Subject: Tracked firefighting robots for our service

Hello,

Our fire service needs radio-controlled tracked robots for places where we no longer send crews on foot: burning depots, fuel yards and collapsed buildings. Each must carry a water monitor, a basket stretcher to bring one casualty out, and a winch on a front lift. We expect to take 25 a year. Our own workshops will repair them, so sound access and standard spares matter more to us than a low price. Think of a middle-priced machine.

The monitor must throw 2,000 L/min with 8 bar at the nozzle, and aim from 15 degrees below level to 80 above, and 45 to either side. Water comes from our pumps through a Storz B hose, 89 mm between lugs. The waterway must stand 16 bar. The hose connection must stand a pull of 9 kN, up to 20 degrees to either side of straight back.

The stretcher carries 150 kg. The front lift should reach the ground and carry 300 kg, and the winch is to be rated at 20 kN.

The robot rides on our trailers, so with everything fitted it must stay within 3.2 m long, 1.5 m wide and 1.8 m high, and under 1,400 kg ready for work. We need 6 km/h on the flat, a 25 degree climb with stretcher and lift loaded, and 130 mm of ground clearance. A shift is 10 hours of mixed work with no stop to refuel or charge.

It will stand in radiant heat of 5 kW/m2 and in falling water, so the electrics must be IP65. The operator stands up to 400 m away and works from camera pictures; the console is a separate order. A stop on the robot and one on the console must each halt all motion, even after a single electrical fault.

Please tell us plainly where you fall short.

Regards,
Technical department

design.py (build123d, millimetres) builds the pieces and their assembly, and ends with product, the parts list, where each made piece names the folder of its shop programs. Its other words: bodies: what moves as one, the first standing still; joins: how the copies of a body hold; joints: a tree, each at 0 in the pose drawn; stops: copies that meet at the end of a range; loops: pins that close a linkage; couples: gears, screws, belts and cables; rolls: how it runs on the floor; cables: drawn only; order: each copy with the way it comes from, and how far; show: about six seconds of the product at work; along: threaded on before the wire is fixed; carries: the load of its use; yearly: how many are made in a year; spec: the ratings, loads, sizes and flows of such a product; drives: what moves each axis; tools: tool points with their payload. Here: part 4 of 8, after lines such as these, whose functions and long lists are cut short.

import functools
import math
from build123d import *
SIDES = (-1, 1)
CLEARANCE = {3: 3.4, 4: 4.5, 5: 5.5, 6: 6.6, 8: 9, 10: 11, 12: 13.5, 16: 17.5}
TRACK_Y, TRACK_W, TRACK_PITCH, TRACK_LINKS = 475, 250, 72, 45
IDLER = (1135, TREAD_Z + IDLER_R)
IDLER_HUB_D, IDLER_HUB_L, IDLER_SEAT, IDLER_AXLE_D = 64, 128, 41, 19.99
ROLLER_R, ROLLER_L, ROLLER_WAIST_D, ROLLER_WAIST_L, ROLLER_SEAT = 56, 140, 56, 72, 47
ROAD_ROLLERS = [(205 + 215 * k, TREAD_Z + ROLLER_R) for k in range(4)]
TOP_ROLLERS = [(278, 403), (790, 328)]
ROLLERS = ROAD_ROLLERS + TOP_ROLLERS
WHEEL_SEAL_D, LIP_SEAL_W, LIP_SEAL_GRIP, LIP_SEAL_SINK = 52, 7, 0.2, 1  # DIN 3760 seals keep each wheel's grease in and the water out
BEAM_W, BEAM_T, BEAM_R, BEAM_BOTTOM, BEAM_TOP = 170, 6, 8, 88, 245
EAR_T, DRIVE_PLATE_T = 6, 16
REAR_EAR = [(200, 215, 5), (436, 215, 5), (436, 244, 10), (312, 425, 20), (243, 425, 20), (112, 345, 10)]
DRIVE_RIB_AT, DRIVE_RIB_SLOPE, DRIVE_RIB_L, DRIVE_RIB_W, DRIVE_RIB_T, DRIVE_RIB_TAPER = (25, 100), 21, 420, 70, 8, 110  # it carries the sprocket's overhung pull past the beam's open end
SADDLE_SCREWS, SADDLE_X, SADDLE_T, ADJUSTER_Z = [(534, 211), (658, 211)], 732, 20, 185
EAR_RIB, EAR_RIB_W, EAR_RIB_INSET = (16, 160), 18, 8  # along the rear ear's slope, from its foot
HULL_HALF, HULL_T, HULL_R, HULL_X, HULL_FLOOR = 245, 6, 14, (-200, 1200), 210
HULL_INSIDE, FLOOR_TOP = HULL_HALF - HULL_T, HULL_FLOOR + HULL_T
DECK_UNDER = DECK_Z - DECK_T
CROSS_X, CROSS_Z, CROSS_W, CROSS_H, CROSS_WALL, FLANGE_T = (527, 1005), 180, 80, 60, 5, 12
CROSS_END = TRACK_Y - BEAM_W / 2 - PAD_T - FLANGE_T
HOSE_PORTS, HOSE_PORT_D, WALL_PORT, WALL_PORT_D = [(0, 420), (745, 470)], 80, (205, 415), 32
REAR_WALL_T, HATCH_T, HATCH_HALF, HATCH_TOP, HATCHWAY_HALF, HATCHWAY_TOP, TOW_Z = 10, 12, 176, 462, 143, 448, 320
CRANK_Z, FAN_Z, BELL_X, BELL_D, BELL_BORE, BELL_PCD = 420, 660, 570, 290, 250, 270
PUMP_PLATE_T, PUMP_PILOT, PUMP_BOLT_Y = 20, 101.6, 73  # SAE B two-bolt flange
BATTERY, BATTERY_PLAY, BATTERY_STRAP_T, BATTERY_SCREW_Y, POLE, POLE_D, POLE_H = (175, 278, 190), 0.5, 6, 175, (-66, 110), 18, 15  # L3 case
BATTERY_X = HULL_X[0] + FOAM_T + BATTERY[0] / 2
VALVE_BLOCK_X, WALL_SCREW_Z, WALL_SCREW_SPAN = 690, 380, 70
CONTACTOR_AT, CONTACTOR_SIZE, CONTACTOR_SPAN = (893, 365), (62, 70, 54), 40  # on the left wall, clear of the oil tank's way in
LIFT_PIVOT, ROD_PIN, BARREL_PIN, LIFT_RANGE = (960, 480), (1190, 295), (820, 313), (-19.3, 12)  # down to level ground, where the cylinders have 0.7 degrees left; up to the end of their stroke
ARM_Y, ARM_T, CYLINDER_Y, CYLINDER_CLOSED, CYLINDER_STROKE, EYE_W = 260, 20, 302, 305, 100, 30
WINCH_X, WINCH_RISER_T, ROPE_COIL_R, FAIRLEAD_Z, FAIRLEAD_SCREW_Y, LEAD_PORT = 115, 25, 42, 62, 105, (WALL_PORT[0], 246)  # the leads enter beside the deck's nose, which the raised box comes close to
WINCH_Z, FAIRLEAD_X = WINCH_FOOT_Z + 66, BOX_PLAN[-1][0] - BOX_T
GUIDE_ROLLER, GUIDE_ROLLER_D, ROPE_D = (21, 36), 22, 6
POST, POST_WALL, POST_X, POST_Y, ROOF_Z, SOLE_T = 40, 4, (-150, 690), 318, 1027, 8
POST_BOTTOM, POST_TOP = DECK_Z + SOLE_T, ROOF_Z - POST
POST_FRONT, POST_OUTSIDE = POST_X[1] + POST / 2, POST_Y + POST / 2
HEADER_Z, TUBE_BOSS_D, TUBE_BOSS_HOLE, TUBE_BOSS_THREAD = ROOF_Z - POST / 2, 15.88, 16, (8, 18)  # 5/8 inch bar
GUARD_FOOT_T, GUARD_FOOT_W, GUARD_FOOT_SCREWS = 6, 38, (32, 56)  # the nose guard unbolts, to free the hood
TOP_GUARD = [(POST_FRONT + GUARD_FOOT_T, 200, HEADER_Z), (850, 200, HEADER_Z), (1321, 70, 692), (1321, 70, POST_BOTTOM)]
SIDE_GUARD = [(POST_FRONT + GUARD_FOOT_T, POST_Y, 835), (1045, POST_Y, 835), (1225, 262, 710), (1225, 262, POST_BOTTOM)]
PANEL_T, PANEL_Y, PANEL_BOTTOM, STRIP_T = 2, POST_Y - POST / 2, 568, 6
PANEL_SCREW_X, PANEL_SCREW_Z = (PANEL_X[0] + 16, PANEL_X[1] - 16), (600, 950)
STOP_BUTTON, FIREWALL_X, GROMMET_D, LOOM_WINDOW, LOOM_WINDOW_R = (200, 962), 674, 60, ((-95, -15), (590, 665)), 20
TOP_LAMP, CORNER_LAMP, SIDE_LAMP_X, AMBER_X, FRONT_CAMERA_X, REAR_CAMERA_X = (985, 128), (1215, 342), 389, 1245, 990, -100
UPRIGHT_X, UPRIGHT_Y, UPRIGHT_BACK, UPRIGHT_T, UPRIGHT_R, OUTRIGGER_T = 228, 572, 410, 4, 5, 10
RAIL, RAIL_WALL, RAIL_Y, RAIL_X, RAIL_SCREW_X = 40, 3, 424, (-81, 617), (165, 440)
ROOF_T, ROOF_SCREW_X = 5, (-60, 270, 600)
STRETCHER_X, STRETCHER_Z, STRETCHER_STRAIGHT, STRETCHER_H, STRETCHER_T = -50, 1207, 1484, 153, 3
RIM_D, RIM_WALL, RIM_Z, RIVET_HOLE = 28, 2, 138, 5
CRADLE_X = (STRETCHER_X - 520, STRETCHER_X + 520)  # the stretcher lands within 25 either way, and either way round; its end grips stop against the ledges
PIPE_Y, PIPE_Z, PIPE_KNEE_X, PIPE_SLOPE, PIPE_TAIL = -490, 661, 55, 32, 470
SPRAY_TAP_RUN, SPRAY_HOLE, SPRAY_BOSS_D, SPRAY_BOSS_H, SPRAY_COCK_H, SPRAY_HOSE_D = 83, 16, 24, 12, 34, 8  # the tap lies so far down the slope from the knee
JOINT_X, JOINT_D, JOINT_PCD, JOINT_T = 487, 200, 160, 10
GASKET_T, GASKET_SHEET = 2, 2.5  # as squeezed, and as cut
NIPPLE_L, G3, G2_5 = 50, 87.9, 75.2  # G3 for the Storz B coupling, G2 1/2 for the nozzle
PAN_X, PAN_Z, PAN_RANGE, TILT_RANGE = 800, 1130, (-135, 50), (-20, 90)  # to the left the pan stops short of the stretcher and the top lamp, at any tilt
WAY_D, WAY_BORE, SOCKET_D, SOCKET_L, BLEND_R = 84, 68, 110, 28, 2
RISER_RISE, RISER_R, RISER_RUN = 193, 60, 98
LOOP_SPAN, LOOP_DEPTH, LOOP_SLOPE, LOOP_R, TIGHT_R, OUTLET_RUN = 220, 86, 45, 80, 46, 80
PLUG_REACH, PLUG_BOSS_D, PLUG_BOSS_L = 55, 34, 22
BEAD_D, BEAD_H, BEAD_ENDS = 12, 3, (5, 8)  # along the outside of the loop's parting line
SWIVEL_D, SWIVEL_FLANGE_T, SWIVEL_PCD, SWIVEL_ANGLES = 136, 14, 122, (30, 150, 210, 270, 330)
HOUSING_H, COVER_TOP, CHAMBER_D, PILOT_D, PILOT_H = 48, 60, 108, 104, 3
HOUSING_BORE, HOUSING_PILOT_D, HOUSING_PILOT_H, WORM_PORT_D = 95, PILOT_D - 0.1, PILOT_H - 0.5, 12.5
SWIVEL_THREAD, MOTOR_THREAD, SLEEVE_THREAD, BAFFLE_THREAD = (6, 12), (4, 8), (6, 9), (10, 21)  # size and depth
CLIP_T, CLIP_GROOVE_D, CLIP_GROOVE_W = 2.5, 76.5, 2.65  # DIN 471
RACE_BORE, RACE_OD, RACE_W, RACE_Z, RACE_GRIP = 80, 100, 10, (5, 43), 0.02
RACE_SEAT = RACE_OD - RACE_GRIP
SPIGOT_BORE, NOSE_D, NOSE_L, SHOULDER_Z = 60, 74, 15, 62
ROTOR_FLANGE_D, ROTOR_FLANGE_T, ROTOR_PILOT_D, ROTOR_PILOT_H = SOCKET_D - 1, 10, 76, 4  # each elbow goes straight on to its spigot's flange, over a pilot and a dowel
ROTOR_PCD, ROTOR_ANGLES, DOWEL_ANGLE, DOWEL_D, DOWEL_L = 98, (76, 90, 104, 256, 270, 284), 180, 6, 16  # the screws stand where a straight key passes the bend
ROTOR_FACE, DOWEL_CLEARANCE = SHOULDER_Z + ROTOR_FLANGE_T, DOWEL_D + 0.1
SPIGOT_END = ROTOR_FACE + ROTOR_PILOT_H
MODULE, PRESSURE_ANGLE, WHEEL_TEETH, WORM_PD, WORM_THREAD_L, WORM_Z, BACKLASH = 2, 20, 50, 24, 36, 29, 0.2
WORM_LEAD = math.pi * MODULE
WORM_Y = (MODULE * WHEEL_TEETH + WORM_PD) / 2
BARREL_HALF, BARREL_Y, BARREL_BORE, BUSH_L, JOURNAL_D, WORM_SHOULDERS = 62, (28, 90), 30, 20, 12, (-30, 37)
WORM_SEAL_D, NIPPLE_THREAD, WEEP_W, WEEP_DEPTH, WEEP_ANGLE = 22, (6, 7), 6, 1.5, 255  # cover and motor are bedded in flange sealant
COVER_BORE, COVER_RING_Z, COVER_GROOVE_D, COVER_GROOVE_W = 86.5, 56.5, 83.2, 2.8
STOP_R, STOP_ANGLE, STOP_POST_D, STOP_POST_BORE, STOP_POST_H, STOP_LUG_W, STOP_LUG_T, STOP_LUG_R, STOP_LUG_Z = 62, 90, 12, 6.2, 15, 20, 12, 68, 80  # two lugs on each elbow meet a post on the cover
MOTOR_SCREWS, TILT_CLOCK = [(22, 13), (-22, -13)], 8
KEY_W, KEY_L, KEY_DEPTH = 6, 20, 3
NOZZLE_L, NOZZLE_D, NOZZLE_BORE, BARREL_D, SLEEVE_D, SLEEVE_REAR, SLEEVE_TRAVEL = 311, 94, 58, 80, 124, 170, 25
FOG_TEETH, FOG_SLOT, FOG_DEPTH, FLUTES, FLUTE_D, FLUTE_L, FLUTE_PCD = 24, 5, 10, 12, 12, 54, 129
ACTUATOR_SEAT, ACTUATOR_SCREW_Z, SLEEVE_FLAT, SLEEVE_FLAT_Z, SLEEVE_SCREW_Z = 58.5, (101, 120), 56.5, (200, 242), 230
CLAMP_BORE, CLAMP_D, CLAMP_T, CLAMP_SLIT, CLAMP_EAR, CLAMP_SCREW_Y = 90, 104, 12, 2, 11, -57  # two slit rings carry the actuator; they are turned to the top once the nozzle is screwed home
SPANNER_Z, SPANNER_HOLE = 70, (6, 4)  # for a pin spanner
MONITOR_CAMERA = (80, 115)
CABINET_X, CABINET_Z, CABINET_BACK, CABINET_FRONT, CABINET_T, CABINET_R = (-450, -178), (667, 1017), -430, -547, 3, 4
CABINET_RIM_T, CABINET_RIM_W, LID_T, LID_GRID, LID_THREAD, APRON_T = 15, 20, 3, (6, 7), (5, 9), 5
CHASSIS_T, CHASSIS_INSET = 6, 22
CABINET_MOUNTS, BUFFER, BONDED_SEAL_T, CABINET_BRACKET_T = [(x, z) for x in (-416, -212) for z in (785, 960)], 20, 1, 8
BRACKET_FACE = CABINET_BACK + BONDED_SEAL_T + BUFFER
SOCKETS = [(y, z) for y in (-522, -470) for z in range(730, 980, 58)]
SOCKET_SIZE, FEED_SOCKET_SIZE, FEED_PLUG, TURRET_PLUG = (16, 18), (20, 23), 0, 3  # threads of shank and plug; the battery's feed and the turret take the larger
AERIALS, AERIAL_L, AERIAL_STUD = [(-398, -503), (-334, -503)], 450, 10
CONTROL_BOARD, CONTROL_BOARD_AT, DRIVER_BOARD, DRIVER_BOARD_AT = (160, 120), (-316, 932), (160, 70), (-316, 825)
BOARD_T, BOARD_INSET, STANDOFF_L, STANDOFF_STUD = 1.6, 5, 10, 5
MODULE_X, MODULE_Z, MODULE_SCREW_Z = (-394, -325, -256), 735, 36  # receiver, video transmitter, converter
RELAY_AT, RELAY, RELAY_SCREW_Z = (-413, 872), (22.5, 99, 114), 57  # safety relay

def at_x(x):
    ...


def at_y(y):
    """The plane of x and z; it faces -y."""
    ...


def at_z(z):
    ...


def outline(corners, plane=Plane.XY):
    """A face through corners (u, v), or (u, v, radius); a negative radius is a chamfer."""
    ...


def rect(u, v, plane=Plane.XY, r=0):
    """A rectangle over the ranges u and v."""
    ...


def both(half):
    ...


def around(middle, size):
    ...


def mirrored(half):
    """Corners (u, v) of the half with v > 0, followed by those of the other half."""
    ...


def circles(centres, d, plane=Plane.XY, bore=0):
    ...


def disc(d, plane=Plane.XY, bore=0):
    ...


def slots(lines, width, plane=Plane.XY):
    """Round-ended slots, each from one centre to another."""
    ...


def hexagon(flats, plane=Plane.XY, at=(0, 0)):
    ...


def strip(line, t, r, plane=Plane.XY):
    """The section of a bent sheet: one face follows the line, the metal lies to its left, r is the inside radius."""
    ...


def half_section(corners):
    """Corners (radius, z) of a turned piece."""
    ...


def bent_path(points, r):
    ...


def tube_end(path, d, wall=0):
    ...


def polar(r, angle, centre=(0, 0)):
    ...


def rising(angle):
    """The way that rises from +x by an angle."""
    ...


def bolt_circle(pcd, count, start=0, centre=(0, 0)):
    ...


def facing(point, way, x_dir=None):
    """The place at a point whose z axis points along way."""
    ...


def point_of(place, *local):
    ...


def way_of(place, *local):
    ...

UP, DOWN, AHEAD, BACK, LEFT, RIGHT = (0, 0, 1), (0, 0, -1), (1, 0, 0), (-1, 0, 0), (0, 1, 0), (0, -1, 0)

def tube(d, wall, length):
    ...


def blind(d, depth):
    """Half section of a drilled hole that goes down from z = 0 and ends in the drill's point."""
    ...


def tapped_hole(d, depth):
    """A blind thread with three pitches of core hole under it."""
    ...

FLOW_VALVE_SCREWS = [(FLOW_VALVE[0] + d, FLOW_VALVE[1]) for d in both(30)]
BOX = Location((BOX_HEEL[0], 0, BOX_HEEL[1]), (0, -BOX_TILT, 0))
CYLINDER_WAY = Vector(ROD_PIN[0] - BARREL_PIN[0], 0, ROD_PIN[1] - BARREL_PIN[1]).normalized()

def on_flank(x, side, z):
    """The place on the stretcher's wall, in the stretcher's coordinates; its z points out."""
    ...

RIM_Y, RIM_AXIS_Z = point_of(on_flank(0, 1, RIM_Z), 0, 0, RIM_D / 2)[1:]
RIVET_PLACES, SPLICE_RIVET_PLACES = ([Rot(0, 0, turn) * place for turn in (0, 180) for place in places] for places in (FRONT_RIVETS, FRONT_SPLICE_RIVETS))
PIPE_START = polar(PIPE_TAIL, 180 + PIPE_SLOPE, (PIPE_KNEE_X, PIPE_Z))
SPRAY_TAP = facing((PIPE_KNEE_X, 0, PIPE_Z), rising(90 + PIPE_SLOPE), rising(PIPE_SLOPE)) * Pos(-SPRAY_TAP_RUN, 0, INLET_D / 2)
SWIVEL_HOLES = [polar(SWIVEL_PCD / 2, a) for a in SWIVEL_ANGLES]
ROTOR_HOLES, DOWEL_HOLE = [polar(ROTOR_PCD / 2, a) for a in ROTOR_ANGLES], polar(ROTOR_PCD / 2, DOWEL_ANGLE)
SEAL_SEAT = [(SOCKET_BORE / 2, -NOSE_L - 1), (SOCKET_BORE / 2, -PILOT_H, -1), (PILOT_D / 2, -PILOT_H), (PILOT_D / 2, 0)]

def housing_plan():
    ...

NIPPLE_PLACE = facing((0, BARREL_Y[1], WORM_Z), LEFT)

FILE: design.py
WEEP_LINE = [polar(r, WEEP_ANGLE) for r in (HOUSING_BORE / 2 - WEEP_W, SWIVEL_D / 2 + WEEP_W)]


def make_swivel_housing():
    worm = (WORM_Y, WORM_Z)
    with BuildPart() as housing:
        extrude(housing_plan(), HOUSING_H)
        extrude(disc(HOUSING_PILOT_D), -HOUSING_PILOT_H)
        extrude(disc(CHAMBER_D, at_z(RACE_Z[0] + RACE_W)), HOUSING_H, mode=Mode.SUBTRACT)
        extrude(disc(RACE_SEAT, at_z(RACE_Z[0])), RACE_W, mode=Mode.SUBTRACT)
        Hole(HOUSING_BORE / 2)
        with Locations(*SWIVEL_HOLES):
            Hole(CLEARANCE[6] / 2)
        extrude(circles([worm], BARREL_BORE, at_x(BARREL_HALF)), WORM_SHOULDERS[0] - BUSH_L - BARREL_HALF, mode=Mode.SUBTRACT)
        extrude(circles([worm], WORM_PORT_D, Plane.YZ), -BARREL_HALF, mode=Mode.SUBTRACT)
        extrude(circles([worm], WORM_SEAL_D, at_x(-BARREL_HALF)), LIP_SEAL_W, mode=Mode.SUBTRACT)
        add(NIPPLE_PLACE * tapped_hole(*NIPPLE_THREAD), mode=Mode.SUBTRACT)
        extrude(disc(5, Plane(NIPPLE_PLACE)), WORM_Y - BARREL_Y[1], mode=Mode.SUBTRACT)
        extrude(slots([WEEP_LINE], WEEP_W, at_z(WEEP_DEPTH)), -WEEP_DEPTH - HOUSING_PILOT_H, mode=Mode.SUBTRACT)  # what passes the water's seal runs out here, ahead of the bearing
        add([facing((BARREL_HALF, WORM_Y + y, WORM_Z + z), AHEAD) * tapped_hole(*MOTOR_THREAD) for y, z in MOTOR_SCREWS], mode=Mode.SUBTRACT)
    return housing.part


def make_swivel_cover():
    seat, pilot = RACE_Z[1] + RACE_W, CHAMBER_D / 2 - 0.025
    with BuildPart() as cover:
        revolve(half_section([(RACE_SEAT / 2, RACE_Z[1] + 1, -0.5), (pilot, RACE_Z[1] + 1, -0.5), (pilot, HOUSING_H), (SWIVEL_D / 2, HOUSING_H), (SWIVEL_D / 2, COVER_TOP, -1.5), (COVER_BORE / 2, COVER_TOP, -0.8),
                              (COVER_BORE / 2, seat + 1), (45.5, seat + 1), (45.5, seat), (RACE_SEAT / 2, seat)]), Axis.Z)
        with Locations(*SWIVEL_HOLES):
            Hole(CLEARANCE[6] / 2)
        with Locations(polar(STOP_R, STOP_ANGLE)):
            Hole(3)
    return cover.part


def make_stop_post():
    return tube(STOP_POST_D, (STOP_POST_D - STOP_POST_BORE) / 2, STOP_POST_H)


def make_stop_lug():
    """Welded on the elbow's socket; it points along x."""
    with BuildPart() as lug:
        extrude(rect((0, STOP_LUG_R), both(STOP_LUG_W / 2), r=2), -STOP_LUG_T)
        Hole(SOCKET_D / 2)
    return lug.part


def make_grease_nipple():
    with BuildPart() as nipple:
        extrude(hexagon(7), 3)
        revolve(half_section([(0, -5.5), (3, -5.5), (3, 3), (2.2, 5), (3.25, 7.5), (2, 10), (0, 10)]), Axis.Z)
    return nipple.part


RING_Z, RING_GROOVE_D, RING_GROOVE_W = -9.5, 69.2, 4


def groove(r, floor, z, width):
    return [(r, z - width / 2), (floor, z - width / 2), (floor, z + width / 2), (r, z + width / 2)]


def dimple(d, depth):
    """For a set screw's tip or a spanner's pin; it starts 1 above the face."""
    with BuildPart() as hole:
        revolve(Pos(0, 0, 1) * half_section(blind(d, depth + 1)), Axis.Z)
    return hole.part


def make_swivel_spigot():
    nose, race, flange, pilot = NOSE_D / 2, RACE_BORE / 2, ROTOR_FLANGE_D / 2, ROTOR_PILOT_D / 2 - 0.05
    with BuildPart() as spigot:
        revolve(half_section([(SPIGOT_BORE / 2, -NOSE_L), (nose, -NOSE_L, -0.8), *groove(nose, RING_GROOVE_D / 2, RING_Z, RING_GROOVE_W), (nose, -2.5), (race, -2.5, -0.5),
                              *groove(race, CLIP_GROOVE_D / 2, RACE_Z[0] - CLIP_GROOVE_W / 2, CLIP_GROOVE_W), (race, RACE_Z[1] + RACE_W), (43, RACE_Z[1] + RACE_W, -0.5),
                              *groove(43, COVER_GROOVE_D / 2, COVER_RING_Z, COVER_GROOVE_W), (43, SHOULDER_Z), (flange, SHOULDER_Z, -0.5), (flange, ROTOR_FACE, -0.5), (pilot, ROTOR_FACE), (pilot, SPIGOT_END, -0.5),
                              (SPIGOT_BORE / 2, SPIGOT_END)]), Axis.Z)
        extrude(slots([[(0, z) for z in around(WORM_Z, KEY_L - KEY_W)]], KEY_W, at_x(race - KEY_DEPTH)), KEY_W, mode=Mode.SUBTRACT)
        for centres, d in ((ROTOR_HOLES, 6), ([DOWEL_HOLE], DOWEL_D)):
            extrude(circles(centres, d, at_z(SHOULDER_Z)), ROTOR_FLANGE_T, mode=Mode.SUBTRACT)
    return spigot.part


def make_elbow_socket():
    """In its spigot's coordinates. The two flanges close metal to metal, which sets the gasket's squeeze."""
    pilot, floor, back, end = ROTOR_PILOT_D / 2, SPIGOT_END + GASKET_T, ROTOR_FACE + ROTOR_FLANGE_T, SHOULDER_Z + SOCKET_L
    with BuildPart() as socket:
        revolve(half_section([(pilot, ROTOR_FACE, -0.5), (SOCKET_D / 2, ROTOR_FACE, -0.5), (SOCKET_D / 2, back, -0.5), (WAY_D / 2, back, -1.5), (WAY_D / 2, end), (SPIGOT_BORE / 2, end, -2), (SPIGOT_BORE / 2, floor), (pilot, floor)]), Axis.Z)
        for centres, d in ((ROTOR_HOLES, CLEARANCE[6]), ([DOWEL_HOLE], DOWEL_CLEARANCE)):
            extrude(circles(centres, d, at_z(ROTOR_FACE)), ROTOR_FLANGE_T, mode=Mode.SUBTRACT)
    return socket.part


def make_dowel():
    with BuildPart() as dowel:
        extrude(disc(DOWEL_D), DOWEL_L)
    return dowel.part


WHEEL_HUB_L, WHEEL_R = RACE_Z[1] - RACE_Z[0] - RACE_W, MODULE * WHEEL_TEETH / 2
WHEEL_W, WHEEL_D, WHEEL_RIM_D, WHEEL_HUB_D, WHEEL_BORE, KEYWAY_W, KEYWAY_TOP = 18, 106, 96, 88, RACE_BORE + 0.1, KEY_W + 0.05, RACE_BORE / 2 + 3.2
HOB_R, THROAT_R = WORM_PD / 2 + 1.25 * MODULE, WORM_PD / 2 - MODULE


def wheel_flank(r, z, side):
    """The angle from a gap's middle to its flank: as far as a hob of the worm's shape reaches, while it rolls through."""
    reached = []
    for step in range(-150, 151):
        x, y = polar(r, step / 5)
        out = math.hypot(WORM_Y - x, z)
        half = WORM_LEAD / 4 + BACKLASH / 2 - (out - WORM_PD / 2) * math.tan(math.radians(PRESSURE_ANGLE))
        if out <= HOB_R:
            reached.append(side * step / 5 + math.degrees((half - side * (y - MODULE / 2 * math.atan2(z, WORM_Y - x))) / WHEEL_R))
    return side * max(reached)


def wheel_gap(z):
    """The section of the gap on x, at a height."""
    root, rim = WORM_Y - math.sqrt((HOB_R - 0.2) ** 2 - z**2), WHEEL_D / 2 + 0.3
    flanks = [[polar(r, wheel_flank(r, z, s)) for r in (root + (rim - root) * k / 4 for k in range(5))] for s in SIDES]
    with BuildSketch(at_z(z)) as gap:
        with BuildLine():
            Spline(*flanks[0])
            Line(flanks[0][-1], flanks[1][-1])
            Spline(*flanks[1][::-1])
            Line(flanks[1][0], flanks[0][0])
        make_face()
    return gap.sketch


def make_worm_wheel():
    """Its throat wraps the worm, so that the flanks bear along lines; its middle plane is z = 0."""
    with BuildPart() as gap:
        loft([wheel_gap(k * (WHEEL_W + 1) / 6) for k in range(-3, 4)])
    with BuildPart() as wheel:
        revolve(half_section(mirrored([(WHEEL_BORE / 2, WHEEL_HUB_L / 2, -0.5), (WHEEL_HUB_D / 2, WHEEL_HUB_L / 2), (WHEEL_HUB_D / 2, WHEEL_HUB_L / 2 - 1), (WHEEL_RIM_D / 2, WHEEL_HUB_L / 2 - 1),
                                       (WHEEL_RIM_D / 2, WHEEL_W / 2), (WHEEL_D / 2, WHEEL_W / 2)])), Axis.Z)
        revolve(circles([(WORM_Y, 0)], 2 * THROAT_R, Plane.XZ), Axis.Z, mode=Mode.SUBTRACT)
        with PolarLocations(0, WHEEL_TEETH):
            add(gap.part, mode=Mode.SUBTRACT)
        extrude(rect((0, KEYWAY_TOP), both(KEYWAY_W / 2)), WHEEL_HUB_L, both=True, mode=Mode.SUBTRACT)
    return wheel.part


WORM_ROOT_W = WORM_LEAD / 2 - 2.5 * MODULE * math.tan(math.radians(PRESSURE_ANGLE)) + 0.1
WORM_ENDS, WORM_NECK = (-80, 52), 9
KNOB_SEAT, KNOB_BORE, KNOB_D, KNOB_HUB_D, KNOB_HUB_L, KNOB_L, KNOB_FLUTES, KNOB_FLUTE_D, KNOB_FLUTE_PCD = -64, 10, 44, 30, 8, 16, 6, 12, 48
KNOB_DIMPLE = facing((0.02 - KNOB_BORE / 2, 0, KNOB_SEAT - KNOB_HUB_L / 2), BACK), 4.1, 1  # place, size and depth
DRIVE_HEX, DRIVE_SOCKET, DRIVE_HEX_L, DRIVE_HOLE_L = 6, 6.05, 9, 12
WORM_TIP, WORM_ROOT = WORM_PD / 2 + MODULE, WORM_PD / 2 - 1.25 * MODULE


def worm_blank(stock=0):
    """With so much stock on its journals, which are ground after hardening."""
    journal, half, low, high = JOURNAL_D / 2 - 0.03 + stock, WORM_THREAD_L / 2, WORM_SHOULDERS[0] + 0.1, WORM_SHOULDERS[1] - 0.1
    with BuildPart() as blank:
        revolve(half_section([(0, WORM_ENDS[0]), (KNOB_BORE / 2 - 0.02, WORM_ENDS[0], -0.5), (KNOB_BORE / 2 - 0.02, KNOB_SEAT), (journal, KNOB_SEAT, -0.4), (journal, low), (WORM_NECK, low), (WORM_NECK, -half), (WORM_TIP, -half),
                              (WORM_TIP, half), (WORM_NECK, half), (WORM_NECK, high), (journal, high), (journal, WORM_ENDS[1], -0.5), (0, WORM_ENDS[1])]), Axis.Z)
    return blank.part


def make_worm():
    mouth = WORM_ROOT_W / 2 + (WORM_TIP + 0.5 - WORM_ROOT) * math.tan(math.radians(PRESSURE_ANGLE))
    with BuildPart() as turn:
        sweep(half_section(mirrored([(WORM_ROOT, WORM_ROOT_W / 2), (WORM_TIP + 0.5, mouth)])), Edge.make_helix(WORM_LEAD, WORM_LEAD, WORM_ROOT), is_frenet=True)
    with BuildPart() as worm:
        add(worm_blank())
        for k in range(-4, 4):
            add(Pos(0, 0, k * WORM_LEAD) * turn.part, mode=Mode.SUBTRACT)
        revolve(Pos(0, 0, WORM_ENDS[1]) * half_section(blind(DRIVE_HEX, DRIVE_HOLE_L)), Axis.Z, mode=Mode.SUBTRACT)
        extrude(hexagon(DRIVE_SOCKET, at_z(WORM_ENDS[1])), -DRIVE_HEX_L, mode=Mode.SUBTRACT)  # takes the motor's shaft
        add(KNOB_DIMPLE[0] * dimple(*KNOB_DIMPLE[1:]), mode=Mode.SUBTRACT)
    return worm.part


def make_worm_bush():
    with BuildPart() as bush:
        revolve(half_section([(JOURNAL_D / 2, 0), (BARREL_BORE / 2 - 0.015, 0, -0.5), (BARREL_BORE / 2 - 0.015, BUSH_L, -0.5), (JOURNAL_D / 2, BUSH_L)]), Axis.Z)
    return bush.part


def make_hand_knob():
    bore, hub, rim = KNOB_BORE / 2, KNOB_HUB_D / 2, KNOB_D / 2
    with BuildPart() as knob:
        revolve(half_section([(bore, 0), (hub, 0, -0.5), (hub, KNOB_HUB_L), (rim, KNOB_HUB_L, -1), (rim, KNOB_L, -2), (bore, KNOB_L)]), Axis.Z)
        extrude(circles(bolt_circle(KNOB_FLUTE_PCD, KNOB_FLUTES), KNOB_FLUTE_D), KNOB_L, mode=Mode.SUBTRACT)
        extrude(circles([(0, KNOB_HUB_L / 2)], 4, Plane.YZ), -hub, mode=Mode.SUBTRACT)
    return knob.part


def make_gear_motor():
    """z = 0 is the flange's face, x lies along the housing's y."""
    with BuildPart() as motor:
        extrude(slots([MOTOR_SCREWS], 14), 4)
        Hole(10)
        revolve(half_section([(4.05, -5), (BARREL_BORE / 2 - 0.03, -5), (BARREL_BORE / 2 - 0.03, 0), (21, 0), (21, 48), (20, 48), (20, 50), (21, 50), (21, 102, 4), (0, 102), (0, 10.05), (6.05, 10.05), (6.05, 4.95), (4.05, 4.95)]), Axis.Z)
        extrude(circles(MOTOR_SCREWS, CLEARANCE[4]), 4, mode=Mode.SUBTRACT)
    return motor.part


def make_motor_shaft():
    end = WORM_ENDS[1] + 0.2 - BARREL_HALF
    with BuildPart() as shaft:
        revolve(half_section([(0, end), (4, end), (4, 5), (6, 5), (6, 10), (0, 10)]), Axis.Z)
        extrude(hexagon(DRIVE_HEX, at_z(end)), 0.5 - DRIVE_HEX_L)
    return shaft.part


def make_race_inner_ring():
    return tube(RACE_BORE + 9, 4.5, RACE_W)


def make_race_outer_ring():
    return tube(RACE_OD, (RACE_OD - RACE_BORE - 9) / 2, RACE_W)


def make_circlip():
    r = CLIP_GROOVE_D / 2
    with BuildPart() as clip:
        extrude(circles([(0, 1.5)], 2 * r + 12), CLIP_T)
        extrude(rect(both(10.5), (-r - 8, -r / 2), r=1), CLIP_T)  # lugs
        Hole(r)
        extrude(rect(both(4.5), (-2 * r, 0)), CLIP_T, mode=Mode.SUBTRACT)
        extrude(circles([(x, -r - 4.8) for x in both(7.5)], 3), CLIP_T, mode=Mode.SUBTRACT)
    return clip.part


def make_key():
    with BuildPart() as key:
        extrude(slots([((0, (KEY_W - KEY_L) / 2), (0, (KEY_L - KEY_W) / 2))], KEY_W, Plane.YZ), KEY_W)
    return key.part


def o_ring(bore, cord):
    with BuildPart() as ring:
        Torus((bore + cord) / 2, cord / 2)
    return ring.part


def elbow_path(rise, r, run, past=0):
    """In the parting plane: in along y, out along x."""
    with BuildLine() as path:
        Line((0, -past), (0, rise - r))
        RadiusArc((0, rise - r), (r, rise), r)
        Line((r, rise), (run + past, rise))
    return path.wire()


ON_SPIGOT = Location(Plane((0, 0, SHOULDER_Z + SOCKET_L), x_dir=AHEAD, z_dir=RIGHT))  # an elbow, seen from its spigot


def elbow_skin(path):
    with BuildPart() as skin:
        sweep(tube_end(path, WAY_D), path)
    return skin.part


def elbow(rise, r, run):
    path = elbow_path(rise, r, run)
    with BuildPart() as casting:
        sweep(tube_end(path, WAY_D, (WAY_D - WAY_BORE) / 2), path)
    return casting.part


RISER_ELBOW, OUTLET_ELBOW = (RISER_RISE - SOCKET_L, RISER_R, RISER_RUN), (TIGHT_R + 2, TIGHT_R, OUTLET_RUN)


def make_riser_elbow():
    return elbow(*RISER_ELBOW)


def make_outlet_elbow():
    return elbow(*OUTLET_ELBOW)


LOOP_FACE = TIGHT_R + SWIVEL_FLANGE_T - LOOP_DEPTH
LOOP_END = facing((LOOP_SPAN, LOOP_FACE, 0), LEFT, rising(180 - TILT_CLOCK + LOOP_SLOPE))
LOOP_PLUG = facing((*polar(TIGHT_R + PLUG_REACH, -45, (LOOP_SPAN - TIGHT_R, TIGHT_R - LOOP_DEPTH)), 0), (1, -1, 0))


def loop_path(past=0):
    return bent_path([(0, past, 0), (0, -LOOP_DEPTH, 0), (LOOP_SPAN, -LOOP_DEPTH, 0), (LOOP_SPAN, LOOP_FACE + past, 0)], [LOOP_R, TIGHT_R])


def loop_flange_section():
    return LOOP_END * half_section([(0, 0), (SWIVEL_D / 2, 0), (SWIVEL_D / 2, -SWIVEL_FLANGE_T - 7), (30, -SWIVEL_FLANGE_T - 12), (0, -SWIVEL_FLANGE_T - 12)])


def loop_skin():
    path, out = loop_path(), WAY_D / 2 + BEAD_H - BEAD_D / 2
    bead = bent_path([(-out, -BEAD_ENDS[0], 0), (-out, -LOOP_DEPTH - out, 0), (LOOP_SPAN - TIGHT_R - BEAD_ENDS[1], -LOOP_DEPTH - out, 0)], LOOP_R + out)
    with BuildPart() as skin:
        sweep(tube_end(path, WAY_D), path)
        revolve(loop_flange_section(), Axis(LOOP_END.position, LEFT))
        seams = skin.edges(Select.NEW)
        extrude(disc(PLUG_BOSS_D, Plane(LOOP_PLUG)), -PLUG_BOSS_L)  # boss of the drain plug
        fillet(seams + skin.edges(Select.NEW), BLEND_R)
        sweep(tube_end(bead, BEAD_D), bead)
    return skin.part


def make_loop():
    path, axis = loop_path(), Axis(LOOP_END.position, LEFT)
    with BuildPart() as loop:
        add(loop_skin())
        sweep(tube_end(path, WAY_BORE), path, mode=Mode.SUBTRACT)
        revolve(LOOP_END * half_section([(0, 0), (0, -NOSE_L - 1), *SEAL_SEAT]), axis, mode=Mode.SUBTRACT)
        add([LOOP_END * Pos(*hole) * tapped_hole(*SWIVEL_THREAD) for hole in SWIVEL_HOLES], mode=Mode.SUBTRACT)
        extrude(disc(12, Plane(LOOP_PLUG)), -26, mode=Mode.SUBTRACT)
    return loop.part


def make_drain_plug():
    with BuildPart() as plug:
        revolve(half_section([(0, -12), (6, -12), (6, 0), (13, 0), (13, 8, 3), (0, 8)]), Axis.Z)
        extrude(hexagon(6, at_z(8)), -5, mode=Mode.SUBTRACT)
    return plug.part


JUNCTION_SCREWS = [(-26, -104), (26, -26)]


def make_camera_bracket():
    x, y = MONITOR_CAMERA
    with BuildPart() as bracket:
        extrude(outline([(-36, -114, 6), (36, -114, 6), (36, y - 25, 15), (x + 25, y - 25, 8), (x + 25, y + 22, 8), (0, y + 22, 20), (-36, 0, 40)]), 6)
        with Locations(MONITOR_CAMERA):
            Hole(CLEARANCE[8] / 2)
        with Locations(*JUNCTION_SCREWS):
            Hole(2.5)
    return bracket.part


def make_junction_box():
    with BuildPart() as box:
        extrude(rect(both(35), (-113, -17), r=5), 34)
        extrude(circles(JUNCTION_SCREWS, CLEARANCE[5]), 34, mode=Mode.SUBTRACT)
    return box.part


# The nozzle's pieces: z runs with the jet from the outlet elbow's end, y is up
NIPPLE_SHOULDER, NIPPLE_END, SPIDER_D, SPIDER_T, NOZZLE_END, BAFFLE_Z, NOZZLE_RING_Z = 14, 46, 66, 10, 272, 250, 255
COLLAR_Z = ACTUATOR_SCREW_Z[0] - CLAMP_T / 2
SEAT_Z = NIPPLE_END + GASKET_T
BODY_THREAD_Z, STEM_Z, STEM_THREAD_L = (NIPPLE_SHOULDER, SEAT_Z - 6), SEAT_Z + SPIDER_T, 21
MOUTH_R, BAFFLE_R, SHEET_ANGLE, SHEET_GAP = 38, 33, 60, 6  # the water leaves as a cone; the gap passes 2000 l/min at 8 bar


def on_cone(r, gap=0):
    """A corner (r, z) of the mouth's cone, or of a cone so far in front of it."""
    return r, NOZZLE_END - (MOUTH_R - r) / math.tan(math.radians(SHEET_ANGLE)) + gap / math.sin(math.radians(SHEET_ANGLE))


def make_outlet_nipple():
    r = G2_5 / 2
    with BuildPart() as nipple:
        revolve(half_section([(WAY_BORE / 2, 0), (WAY_D / 2, 0), (WAY_D / 2, NIPPLE_SHOULDER), (r - 2, NIPPLE_SHOULDER), (r - 2, 20), (r, 20), (r, NIPPLE_END, -1.5), (SPIGOT_BORE / 2, NIPPLE_END),
                              (SPIGOT_BORE / 2, NIPPLE_SHOULDER)]), Axis.Z)
    return nipple.part


SPANNER_PLACES = [facing((0, s * NOZZLE_D / 2, SPANNER_Z), (0, s, 0)) for s in SIDES]


def make_nozzle_body():
    """It is screwed home on the nipple's shoulder, which sets the gasket's squeeze, and may end at any angle."""
    r, barrel, thread, stop, (low, high) = NOZZLE_D / 2, BARREL_D / 2 - 0.03, G2_5 / 2, SLEEVE_REAR - SLEEVE_TRAVEL, BODY_THREAD_Z
    with BuildPart() as body:
        revolve(half_section([(thread, low), (r, low, -2), (r, COLLAR_Z), (CLAMP_BORE / 2, COLLAR_Z), (CLAMP_BORE / 2, stop, -1), (barrel, stop), *groove(barrel, 37.6, NOZZLE_RING_Z, RING_GROOVE_W), (barrel, NOZZLE_END, -0.8),
                              on_cone(MOUTH_R), on_cone(NOZZLE_BORE / 2), (NOZZLE_BORE / 2, STEM_Z), (SPIDER_D / 2 + 0.2, STEM_Z), (SPIDER_D / 2 + 0.2, SEAT_Z), (thread + 0.4, SEAT_Z), (thread + 0.4, high), (thread, high)]), Axis.Z)
        add([place * dimple(*SPANNER_HOLE) for place in SPANNER_PLACES], mode=Mode.SUBTRACT)
    return body.part


def actuator_clamp_blank():
    with BuildPart() as clamp:
        with BuildSketch():
            Circle(CLAMP_D / 2)
            add(rect(both(CLAMP_EAR), (CLAMP_SCREW_Y - 7, ACTUATOR_SEAT), r=2))
            Circle(CLAMP_BORE / 2, mode=Mode.SUBTRACT)
            add(rect(both(CLAMP_SLIT / 2), (-CLAMP_D, 0)), mode=Mode.SUBTRACT)
        extrude(amount=CLAMP_T / 2, both=True)
    return clamp.part


def make_actuator_clamp():
    with BuildPart() as clamp:
        add(actuator_clamp_blank())
        extrude(disc(5, Plane.XZ), -ACTUATOR_SEAT, mode=Mode.SUBTRACT)
        for d, way in ((CLEARANCE[5], -1), (5, 1)):  # its screw passes one ear and draws the other
            extrude(circles([(CLAMP_SCREW_Y, 0)], d, Plane.YZ), way * CLAMP_EAR, mode=Mode.SUBTRACT)
    return clamp.part


def make_spider():
    with BuildPart() as spider:
        extrude(disc(SPIDER_D, bore=NOZZLE_BORE), SPIDER_T)
        extrude([Rot(0, 0, angle) * rect((0, NOZZLE_BORE / 2 + 1), both(4)) for angle in (90, 210, 330)], SPIDER_T)
        extrude(disc(24), SPIDER_T)
        Hole(5.1)
    return spider.part


def make_waterway_gasket():
    d = G2_5 + 0.6
    return tube(d, (d - SPIGOT_BORE) / 2, GASKET_SHEET)


def make_nozzle_stem():
    with BuildPart() as stem:
        revolve(half_section([(0, STEM_Z - STEM_THREAD_L), (5, STEM_Z - STEM_THREAD_L, -1), (5, STEM_Z), (8, STEM_Z), (8, BAFFLE_Z), (3.9, BAFFLE_Z), (3.9, BAFFLE_Z + 3), (5, BAFFLE_Z + 3), (5, BAFFLE_Z + 18, -1), (0, BAFFLE_Z + 18)]), Axis.Z)
    return stem.part


def make_baffle():
    face, tip = BAFFLE_Z + 34, BAFFLE_Z + 42
    with BuildPart() as baffle:
        revolve(half_section([(0, BAFFLE_Z), (10, BAFFLE_Z), on_cone(10, SHEET_GAP), on_cone(BAFFLE_R, SHEET_GAP), (BAFFLE_R, face, -3), (10, face), (10, tip, -2), (0, tip)]), Axis.Z)
        add(facing((0, 0, BAFFLE_Z), DOWN) * tapped_hole(*BAFFLE_THREAD), mode=Mode.SUBTRACT)
    return baffle.part

def make_nozzle_sleeve():
    """Forward, its bore turns the cone of water into a straight jet; drawn back, it lets the cone out through its teeth as fog."""
    r, bore, band = SLEEVE_D / 2, BARREL_D / 2 + 0.03, NOZZLE_L - FLUTE_L
    with BuildPart() as sleeve:
        revolve(half_section([(bore, SLEEVE_REAR, -1), (48, SLEEVE_REAR, -1), (48, 198), (58, 212), (58, band), (r, band + 4), (r, NOZZLE_L, -2), (50, NOZZLE_L), (50, NOZZLE_L - FOG_DEPTH), (bore, NOZZLE_L - 16)]), Axis.Z)
        extrude(slots([(polar(44, 360 * (k + 0.5) / FOG_TEETH), polar(66, 360 * (k + 0.5) / FOG_TEETH)) for k in range(FOG_TEETH)], FOG_SLOT, at_z(NOZZLE_L)), -FOG_DEPTH, mode=Mode.SUBTRACT)
        extrude(circles(bolt_circle(FLUTE_PCD, FLUTES), FLUTE_D, at_z(NOZZLE_L)), -FLUTE_L, mode=Mode.SUBTRACT)
        extrude(rect(both(20), SLEEVE_FLAT_Z, at_y(SLEEVE_FLAT)), -5, mode=Mode.SUBTRACT)
        add(facing((0, SLEEVE_FLAT, SLEEVE_SCREW_Z), LEFT) * tapped_hole(*SLEEVE_THREAD), mode=Mode.SUBTRACT)
    return sleeve.part


ACTUATOR_TOP, ACTUATOR_ROD_Y = 87.5, 68


def make_nozzle_actuator():
    with BuildPart() as case:
        extrude(rect(both(22), (ACTUATOR_SEAT, ACTUATOR_TOP), at_z(45), 6), 150)
        extrude(circles([(0, ACTUATOR_ROD_Y)], 10.1, at_z(195)), -12, mode=Mode.SUBTRACT)
        extrude(circles([(0, ACTUATOR_ROD_Y)], 14.1, at_z(183)), -SLEEVE_TRAVEL - 30, mode=Mode.SUBTRACT)
        extrude(circles([(0, z) for z in ACTUATOR_SCREW_Z], CLEARANCE[5], Plane.XZ), -100, mode=Mode.SUBTRACT)
    return case.part


def make_actuator_rod():
    with BuildPart() as rod:
        extrude(circles([(0, ACTUATOR_ROD_Y)], 14, at_z(153)), 30)
        extrude(circles([(0, ACTUATOR_ROD_Y)], 10, at_z(183)), SLEEVE_SCREW_Z - 190)
        extrude(rect(both(9), around(SLEEVE_SCREW_Z, 18), at_y(SLEEVE_FLAT), 3), -18)
        extrude(circles([(0, SLEEVE_SCREW_Z)], CLEARANCE[6], Plane.XZ), -100, mode=Mode.SUBTRACT)
    return rod.part


# ======================================================================== Cabinet

def board_holes(size, at=(0, 0)):
    return [(at[0] + x, at[1] + y) for x in both(size[0] / 2 - BOARD_INSET) for y in both(size[1] / 2 - BOARD_INSET)]


BOARD_POSTS = board_holes(CONTROL_BOARD, CONTROL_BOARD_AT) + board_holes(DRIVER_BOARD, DRIVER_BOARD_AT)
MODULE_SCREWS = [(x, MODULE_Z + z) for x in MODULE_X for z in both(MODULE_SCREW_Z)] + [(RELAY_AT[0], RELAY_AT[1] + z) for z in both(RELAY_SCREW_Z)]
SMALL_PLUGS = [k for k in range(len(SOCKETS)) if k not in (FEED_PLUG, TURRET_PLUG)]
LID_SCREWS = [(CABINET_X[0] + 10 + i * (CABINET_X[1] - CABINET_X[0] - 20) / (LID_GRID[0] - 1), CABINET_Z[0] + 10 + k * (CABINET_Z[1] - CABINET_Z[0] - 20) / (LID_GRID[1] - 1))
              for i in range(LID_GRID[0]) for k in range(LID_GRID[1]) if i in (0, LID_GRID[0] - 1) or k in (0, LID_GRID[1] - 1)]


def make_cabinet_bracket():
    rear, (near, far) = CABINET_X[0] + 10, around(POST_X[0], POST)
    with BuildPart() as bracket:
        extrude(outline([(rear, 760, 8), (-188, 760, 8), (far, 940, 20), (far, ROOF_Z), (near - 10, ROOF_Z), (near - 50, POST_TOP, 10), (rear, POST_TOP, 8)], at_y(BRACKET_FACE)), -CABINET_BRACKET_T)
        extrude(circles(CABINET_MOUNTS, 6, at_y(BRACKET_FACE)), -CABINET_BRACKET_T, mode=Mode.SUBTRACT)
        extrude(rect((-385, -265), (810, 925), at_y(BRACKET_FACE), 25), -CABINET_BRACKET_T, mode=Mode.SUBTRACT)
    return bracket.part


def make_bonded_seal():
    return tube(11, 2.15, BONDED_SEAL_T)


def make_mounting_plate():
    """It carries boards and modules, so that no screw of theirs goes through the cabinet's wall."""
    with BuildPart() as plate:
        extrude(rect(*((a + CHASSIS_INSET, b - CHASSIS_INSET) for a, b in (CABINET_X, CABINET_Z)), Plane.XZ, 6), -CHASSIS_T)
        for centres, d in ((CABINET_MOUNTS, CLEARANCE[6]), (BOARD_POSTS, 3), (MODULE_SCREWS, 4)):
            extrude(circles(centres, d, Plane.XZ), -CHASSIS_T, mode=Mode.SUBTRACT)
    return plate.part


def make_cabinet_tray():
    with BuildPart() as tray:
        extrude(strip([(CABINET_FRONT, CABINET_Z[0]), (CABINET_BACK, CABINET_Z[0]), (CABINET_BACK, CABINET_Z[1]), (CABINET_FRONT, CABINET_Z[1])], CABINET_T, CABINET_R, at_x(CABINET_X[0] + CABINET_T)), CABINET_X[1] - CABINET_X[0] - 2 * CABINET_T)
        extrude(circles(CABINET_MOUNTS, CLEARANCE[6], at_y(CABINET_BACK)), CABINET_T, mode=Mode.SUBTRACT)
        extrude(circles(AERIALS, CLEARANCE[6], at_z(CABINET_Z[1])), -CABINET_T, mode=Mode.SUBTRACT)
    return tray.part


def make_cabinet_rear_wall():
    r = CABINET_R + CABINET_T
    with BuildPart() as wall:
        extrude(outline([(CABINET_FRONT, CABINET_Z[0]), (CABINET_BACK, CABINET_Z[0], r), (CABINET_BACK, CABINET_Z[1], r), (CABINET_FRONT, CABINET_Z[1])], Plane.YZ), CABINET_T)
    return wall.part


def make_cabinet_front_wall():
    with BuildPart() as wall:
        add(make_cabinet_rear_wall())
        for numbers, (shank, _) in (((FEED_PLUG, TURRET_PLUG), FEED_SOCKET_SIZE), (SMALL_PLUGS, SOCKET_SIZE)):
            extrude(circles([SOCKETS[k] for k in numbers], shank + 0.4, Plane.YZ), CABINET_T, mode=Mode.SUBTRACT)
    return wall.part


def cabinet_plate(t, opening, holes=True):
    with BuildPart() as plate:
        extrude(rect(CABINET_X, CABINET_Z, Plane.XZ, 3), t)
        if holes:
            extrude(circles(LID_SCREWS, CLEARANCE[5], Plane.XZ), t, mode=Mode.SUBTRACT)
        if opening:
            extrude(rect(*((a + CABINET_RIM_W, b - CABINET_RIM_W) for a, b in (CABINET_X, CABINET_Z)), Plane.XZ, 6), t, mode=Mode.SUBTRACT)
    return plate.part


RIM_THREADS = [facing((x, -CABINET_RIM_T, z), RIGHT) for x, z in LID_SCREWS]


def make_cabinet_rim():
    """Its threads are blind, so that no water follows them in."""
    with BuildPart() as rim:
        add(cabinet_plate(CABINET_RIM_T, opening=True, holes=False))
        add([place * tapped_hole(*LID_THREAD) for place in RIM_THREADS], mode=Mode.SUBTRACT)
    return rim.part


def make_lid_gasket():
    return cabinet_plate(GASKET_SHEET, opening=True)


def make_cabinet_lid():
    return cabinet_plate(LID_T, opening=False)


def make_apron():
    top = CABINET_Z[0]
    with BuildPart() as apron:
        extrude(outline([(CABINET_X[1] - 4, top), (-490, top, 6), (-490, 570, 6), (-440, 570, 6), (-440, 475, 6), (-335, 475, 6), (CABINET_X[1] - 4, 565, 6)], Plane.XZ), -APRON_T)
    return apron.part


def bare_board(size):
    with BuildPart() as board:
        extrude(rect(both(size[0] / 2), both(size[1] / 2)), BOARD_T)
        with Locations(*board_holes(size)):
            Hole(1.6)
    return board.part


def make_control_board():
    return bare_board(CONTROL_BOARD)


def make_driver_board():
    return bare_board(DRIVER_BOARD)


def make_standoff():
    with BuildPart() as standoff:
        extrude(hexagon(5.5), STANDOFF_L)
        extrude(disc(3), -STANDOFF_STUD)
        extrude(disc(3, at_z(STANDOFF_L)), -6, mode=Mode.SUBTRACT)
    return standoff.part


def make_module():
    """A sealed electronic unit with two fixing ears."""
    with BuildPart() as case:
        extrude(rect(both(12), both(MODULE_SCREW_Z + 6), r=5), 3)
        extrude(rect(both(33), both(MODULE_SCREW_Z - 7), r=4), 36)
        extrude(circles([(0, z) for z in both(MODULE_SCREW_Z)], CLEARANCE[4]), 3, mode=Mode.SUBTRACT)
    return case.part


def make_safety_relay():
    """Its terminals lie in its upper and lower faces."""
    w, h, depth = RELAY
    with BuildPart() as case:
        extrude(rect(both(w / 2), both(RELAY_SCREW_Z + 6), r=5), 3)
        extrude(outline(mirrored([(0, h / 2), (depth, h / 2, -16)]), Plane.ZY), w / 2, both=True)
        extrude(circles([(0, z) for z in both(RELAY_SCREW_Z)], CLEARANCE[4]), 3, mode=Mode.SUBTRACT)
    return case.part


def make_socket(shank, front):
    s, r = shank / 2, front / 2
    with BuildPart() as socket:
        revolve(half_section([(0, -16), (s, -16), (s, 0), (r + 3, 0), (r + 3, 5), (r, 5), (r, 17), (0, 17)]), Axis.Z)
    return socket.part


def make_plug(front):
    r = front / 2
    with BuildPart() as plug:
        revolve(half_section([(r, 6), (r + 3.5, 6), (r + 3.5, 24), (r + 1, 24), (r + 1, 52), (r - 2.5, 68), (0, 68), (0, 17), (r, 17)]), Axis.Z)
    return plug.part


def make_aerial():
    with BuildPart() as aerial:
        revolve(half_section([(0, -AERIAL_STUD), (3, -AERIAL_STUD), (3, 0), (11, 0), (11, 22), (6, 40), (5, AERIAL_L, 4), (0, AERIAL_L)]), Axis.Z)
    return aerial.part


# ======================================================================== Standard screws and nuts

KEY_SIZE = {3: 2.5, 4: 3, 5: 4, 6: 5, 8: 6, 10: 8, 12: 10, 16: 14}
CAP_HEAD = {3: 5.5, 4: 7, 5: 8.5, 6: 10, 8: 13, 10: 16, 12: 18, 16: 24}
HEX_HEAD = {6: (10, 4), 8: (13, 5.3), 10: (16, 6.4), 12: (18, 7.5), 16: (24, 10)}
BUTTON_HEAD = {5: (9.5, 2.75), 6: (10.5, 3.3), 8: (14, 4.4), 10: (17.5, 5.5)}


@functools.cache
def make_screw(standard, d, length):
    with BuildPart() as screw:
        extrude(disc(d), -length)
        if standard == "ISO4762":
            extrude(disc(CAP_HEAD[d]), d)
            extrude(hexagon(KEY_SIZE[d], at_z(d)), -0.55 * d, mode=Mode.SUBTRACT)
        elif standard == "ISO4017":
            extrude(hexagon(HEX_HEAD[d][0]), HEX_HEAD[d][1])
        elif standard == "ISO7380":
            r, h = BUTTON_HEAD[d][0] / 2, BUTTON_HEAD[d][1]
            revolve(half_section([(0, 0), (r, 0), (r, 0.25 * h), (0.8 * r, 0.68 * h), (0.45 * r, h), (0, h)]), Axis.Z)
            extrude(hexagon(0.62 * d, at_z(h)), -0.6 * h, mode=Mode.SUBTRACT)
        else:
            extrude(hexagon(d / 2), -d / 2, mode=Mode.SUBTRACT)
    return screw.part


def make_nut(d, flats, h):
    with BuildPart() as nut:
        extrude(hexagon(flats), h)
        Hole(d / 2)
    return nut.part


# ======================================================================== Where the pieces sit

def track(side, out=0):
    """So far outboard of the middle of a track."""
    return Pos(0, side * (TRACK_Y + out), 0)


def axle(side, centre, out=0, way=1):
    """On an axle of a track unit; z points outboard, or inboard with way = -1."""
    return facing((centre[0], side * (TRACK_Y + out), centre[1]), (0, side * way, 0), (-side * way, 0, 0))


def beside(side, centre, y, way=1):
    """At (x, z) and so far from the middle; z points outboard, or inboard with way = -1."""
    return facing((centre[0], side * y, centre[1]), (0, side * way, 0), (-side * way, 0, 0))


def on(place, centres, z=0, way=UP):
    """Screw places at points of a face that lies z above a place."""
    return [place * facing((*centre, z), way) for centre in centres]


HERE = Pos()
HALF_TURN = {-1: Rot(), 1: Rot(0, 0, 180)}
WALL = BEAM_W / 2
ALL_ROLLERS = [(s, centre) for s in SIDES for centre in ROLLERS]
BEARING_PLACES = [axle(s, c, w * ROLLER_SEAT, w) for s, c in ALL_ROLLERS for w in SIDES] + [axle(s, IDLER, w * IDLER_SEAT, w) for s in SIDES for w in SIDES]
WHEEL_SEAL_PLACES = [axle(s, c, w * (length / 2 - LIP_SEAL_SINK - LIP_SEAL_W), w) for s, c, length in [*((*roller, ROLLER_L) for roller in ALL_ROLLERS), *((s, IDLER, IDLER_HUB_L) for s in SIDES)] for w in SIDES]
EAR_SLOPE = (Vector(REAR_EAR[3][0], 0, REAR_EAR[3][1]) - Vector(REAR_EAR[2][0], 0, REAR_EAR[2][1])).normalized()
EAR_RIB_PLACES = [track(s, WALL + EAR_T) * facing((REAR_EAR[2][0] - EAR_RIB_INSET, 0, REAR_EAR[2][1]), (0, s, 0), EAR_SLOPE) for s in SIDES]
DRIVE_RIB_PLACES = [track(s, -WALL - DRIVE_PLATE_T) * facing((DRIVE_RIB_AT[0], 0, DRIVE_RIB_AT[1]), (0, -s, 0), rising(DRIVE_RIB_SLOPE)) for s in SIDES]
NUT_SEAT = {**{c: (WALL, WALL) for c in ROAD_ROLLERS}, TOP_ROLLERS[0]: (WALL + DRIVE_PLATE_T, WALL + EAR_T), TOP_ROLLERS[1]: (WALL + EAR_T, WALL + EAR_T)}
FLANGE_PLACES = [beside(s, (x, CROSS_Z), CROSS_END) for s in SIDES for x in CROSS_X]
ADJUSTER_PLACES = [facing((SADDLE_X, s * TRACK_Y, ADJUSTER_Z), AHEAD) for s in SIDES]
CRANK = facing((0, 0, CRANK_Z), AHEAD, LEFT)
PUMP = CRANK * Pos(0, 0, BELL_X + PUMP_PLATE_T)
WALL_UNITS = [facing((VALVE_BLOCK_X, s * HULL_INSIDE, WALL_SCREW_Z), (0, -s, 0), (s, 0, 0)) for s in SIDES]
CONTACTOR = beside(1, CONTACTOR_AT, HULL_INSIDE, -1)
REAR_PORT = facing((HULL_X[0] + REAR_WALL_T, *WALL_PORT), BACK, LEFT)
PLUS_POLE, MINUS_POLE = ((BATTERY_X + POLE[0], s * POLE[1], FLOOR_TOP + BATTERY[2]) for s in (1, -1))
BARREL_PLACES = [facing((BARREL_PIN[0], s * CYLINDER_Y, BARREL_PIN[1]), CYLINDER_WAY.cross(Vector(LEFT)), CYLINDER_WAY) for s in SIDES]
FLOW_VALVE_SEATS = on(HERE, FLOW_VALVE_SCREWS, DECK_UNDER, DOWN)
HOSE_CLIP = facing(FLOW_VALVE_SEATS[0].position, DOWN, AHEAD)
FAIRLEAD = BOX * facing((FAIRLEAD_X, 0, FAIRLEAD_Z), AHEAD, LEFT)
ROPE_R = (GUIDE_ROLLER_D + ROPE_D) / 2
ROPE_OUT, ROPE_KNEE = (point_of(FAIRLEAD, 0, rise - GUIDE_ROLLER[0], GUIDE_ROLLER[1] + ROPE_R) for rise in (0, ROPE_R))
HOOK = Pos(*ROPE_OUT) * Pos(0, 0, -41)
STOP = facing((POST_X[0] - POST / 2 - PANEL_T, *STOP_BUTTON), BACK, UP)
GUARD_FEET = [*[facing((POST_FRONT, s * TOP_GUARD[0][1], HEADER_Z), AHEAD, (0, s, 0)) for s in SIDES], *[facing((POST_FRONT, s * POST_Y, SIDE_GUARD[0][2]), AHEAD, UP) for s in SIDES]]
TUBE_BOSSES = {"guard": [p for foot in GUARD_FEET for p in on(foot, [(x, 0) for x in GUARD_FOOT_SCREWS])],
               "grille": [facing((POST_X[0] - POST / 2, s * POST_Y, z), BACK) for s in SIDES for z in PANEL_SCREW_Z],
               "roof": on(HERE, [(x, s * POST_Y) for s in SIDES for x in ROOF_SCREW_X], ROOF_Z),
               "rail": [beside(s, (x, HEADER_Z), POST_OUTSIDE) for s in SIDES for x in RAIL_SCREW_X]}
UPRIGHT_TOPS, SIDE_LAMPS = ([(x, s * RAIL_Y) for s in SIDES] for x in (UPRIGHT_X, SIDE_LAMP_X))
UPRIGHTS = [Pos(UPRIGHT_X) * HALF_TURN[s] for s in SIDES]
STRETCHER = Pos(STRETCHER_X, 0, STRETCHER_Z)
CRADLES = [Pos(x, 0, STRETCHER_Z) * HALF_TURN[-s] for s in SIDES for x in CRADLE_X]
SPLICES = [STRETCHER * facing((0, s * RIM_Y, RIM_AXIS_Z), AHEAD, way_of(on_flank(0, s, RIM_Z), *DOWN)) for s in SIDES]
RIVETS, SPLICE_RIVETS = ([STRETCHER * place * facing((0, 0, -STRETCHER_T), DOWN) for place in places] for places in (RIVET_PLACES, SPLICE_RIVET_PLACES))
SPRAY_COCK = Pos(0, PIPE_Y) * SPRAY_TAP * Pos(0, 0, SPRAY_BOSS_H)
INLET = facing((PIPE_START[0], PIPE_Y, PIPE_START[1]), rising(180 + PIPE_SLOPE), LEFT)
JOINT = facing((JOINT_X, PIPE_Y, PIPE_Z), AHEAD, LEFT)
RISER = Pos(PAN_X, PIPE_Y)
PAN = facing((PAN_X, PIPE_Y, PAN_Z), UP, LEFT)
PAN_CLOCK, TILT_SPIGOT_CLOCK = 180, 180 - TILT_CLOCK
RISER_ELBOW_PLACE = PAN * Rot(0, 0, PAN_CLOCK) * ON_SPIGOT
LOOP_TOP = PAN_Z + SHOULDER_Z + RISER_RISE
LOOP = facing((PAN_X, PIPE_Y - RISER_RUN, LOOP_TOP), rising(90 - LOOP_SLOPE), rising(-LOOP_SLOPE))
TILT = LOOP * LOOP_END
SWIVELS = [PAN, TILT]
ROTORS = [PAN * Rot(0, 0, PAN_CLOCK), TILT * Rot(0, 0, TILT_SPIGOT_CLOCK)]
STOP_POSTS = [swivel * Pos(*polar(STOP_R, STOP_ANGLE), COVER_TOP) for swivel in SWIVELS]
STOP_SWEEP = math.degrees(math.asin((STOP_POST_D + STOP_LUG_W) / 2 / STOP_R))
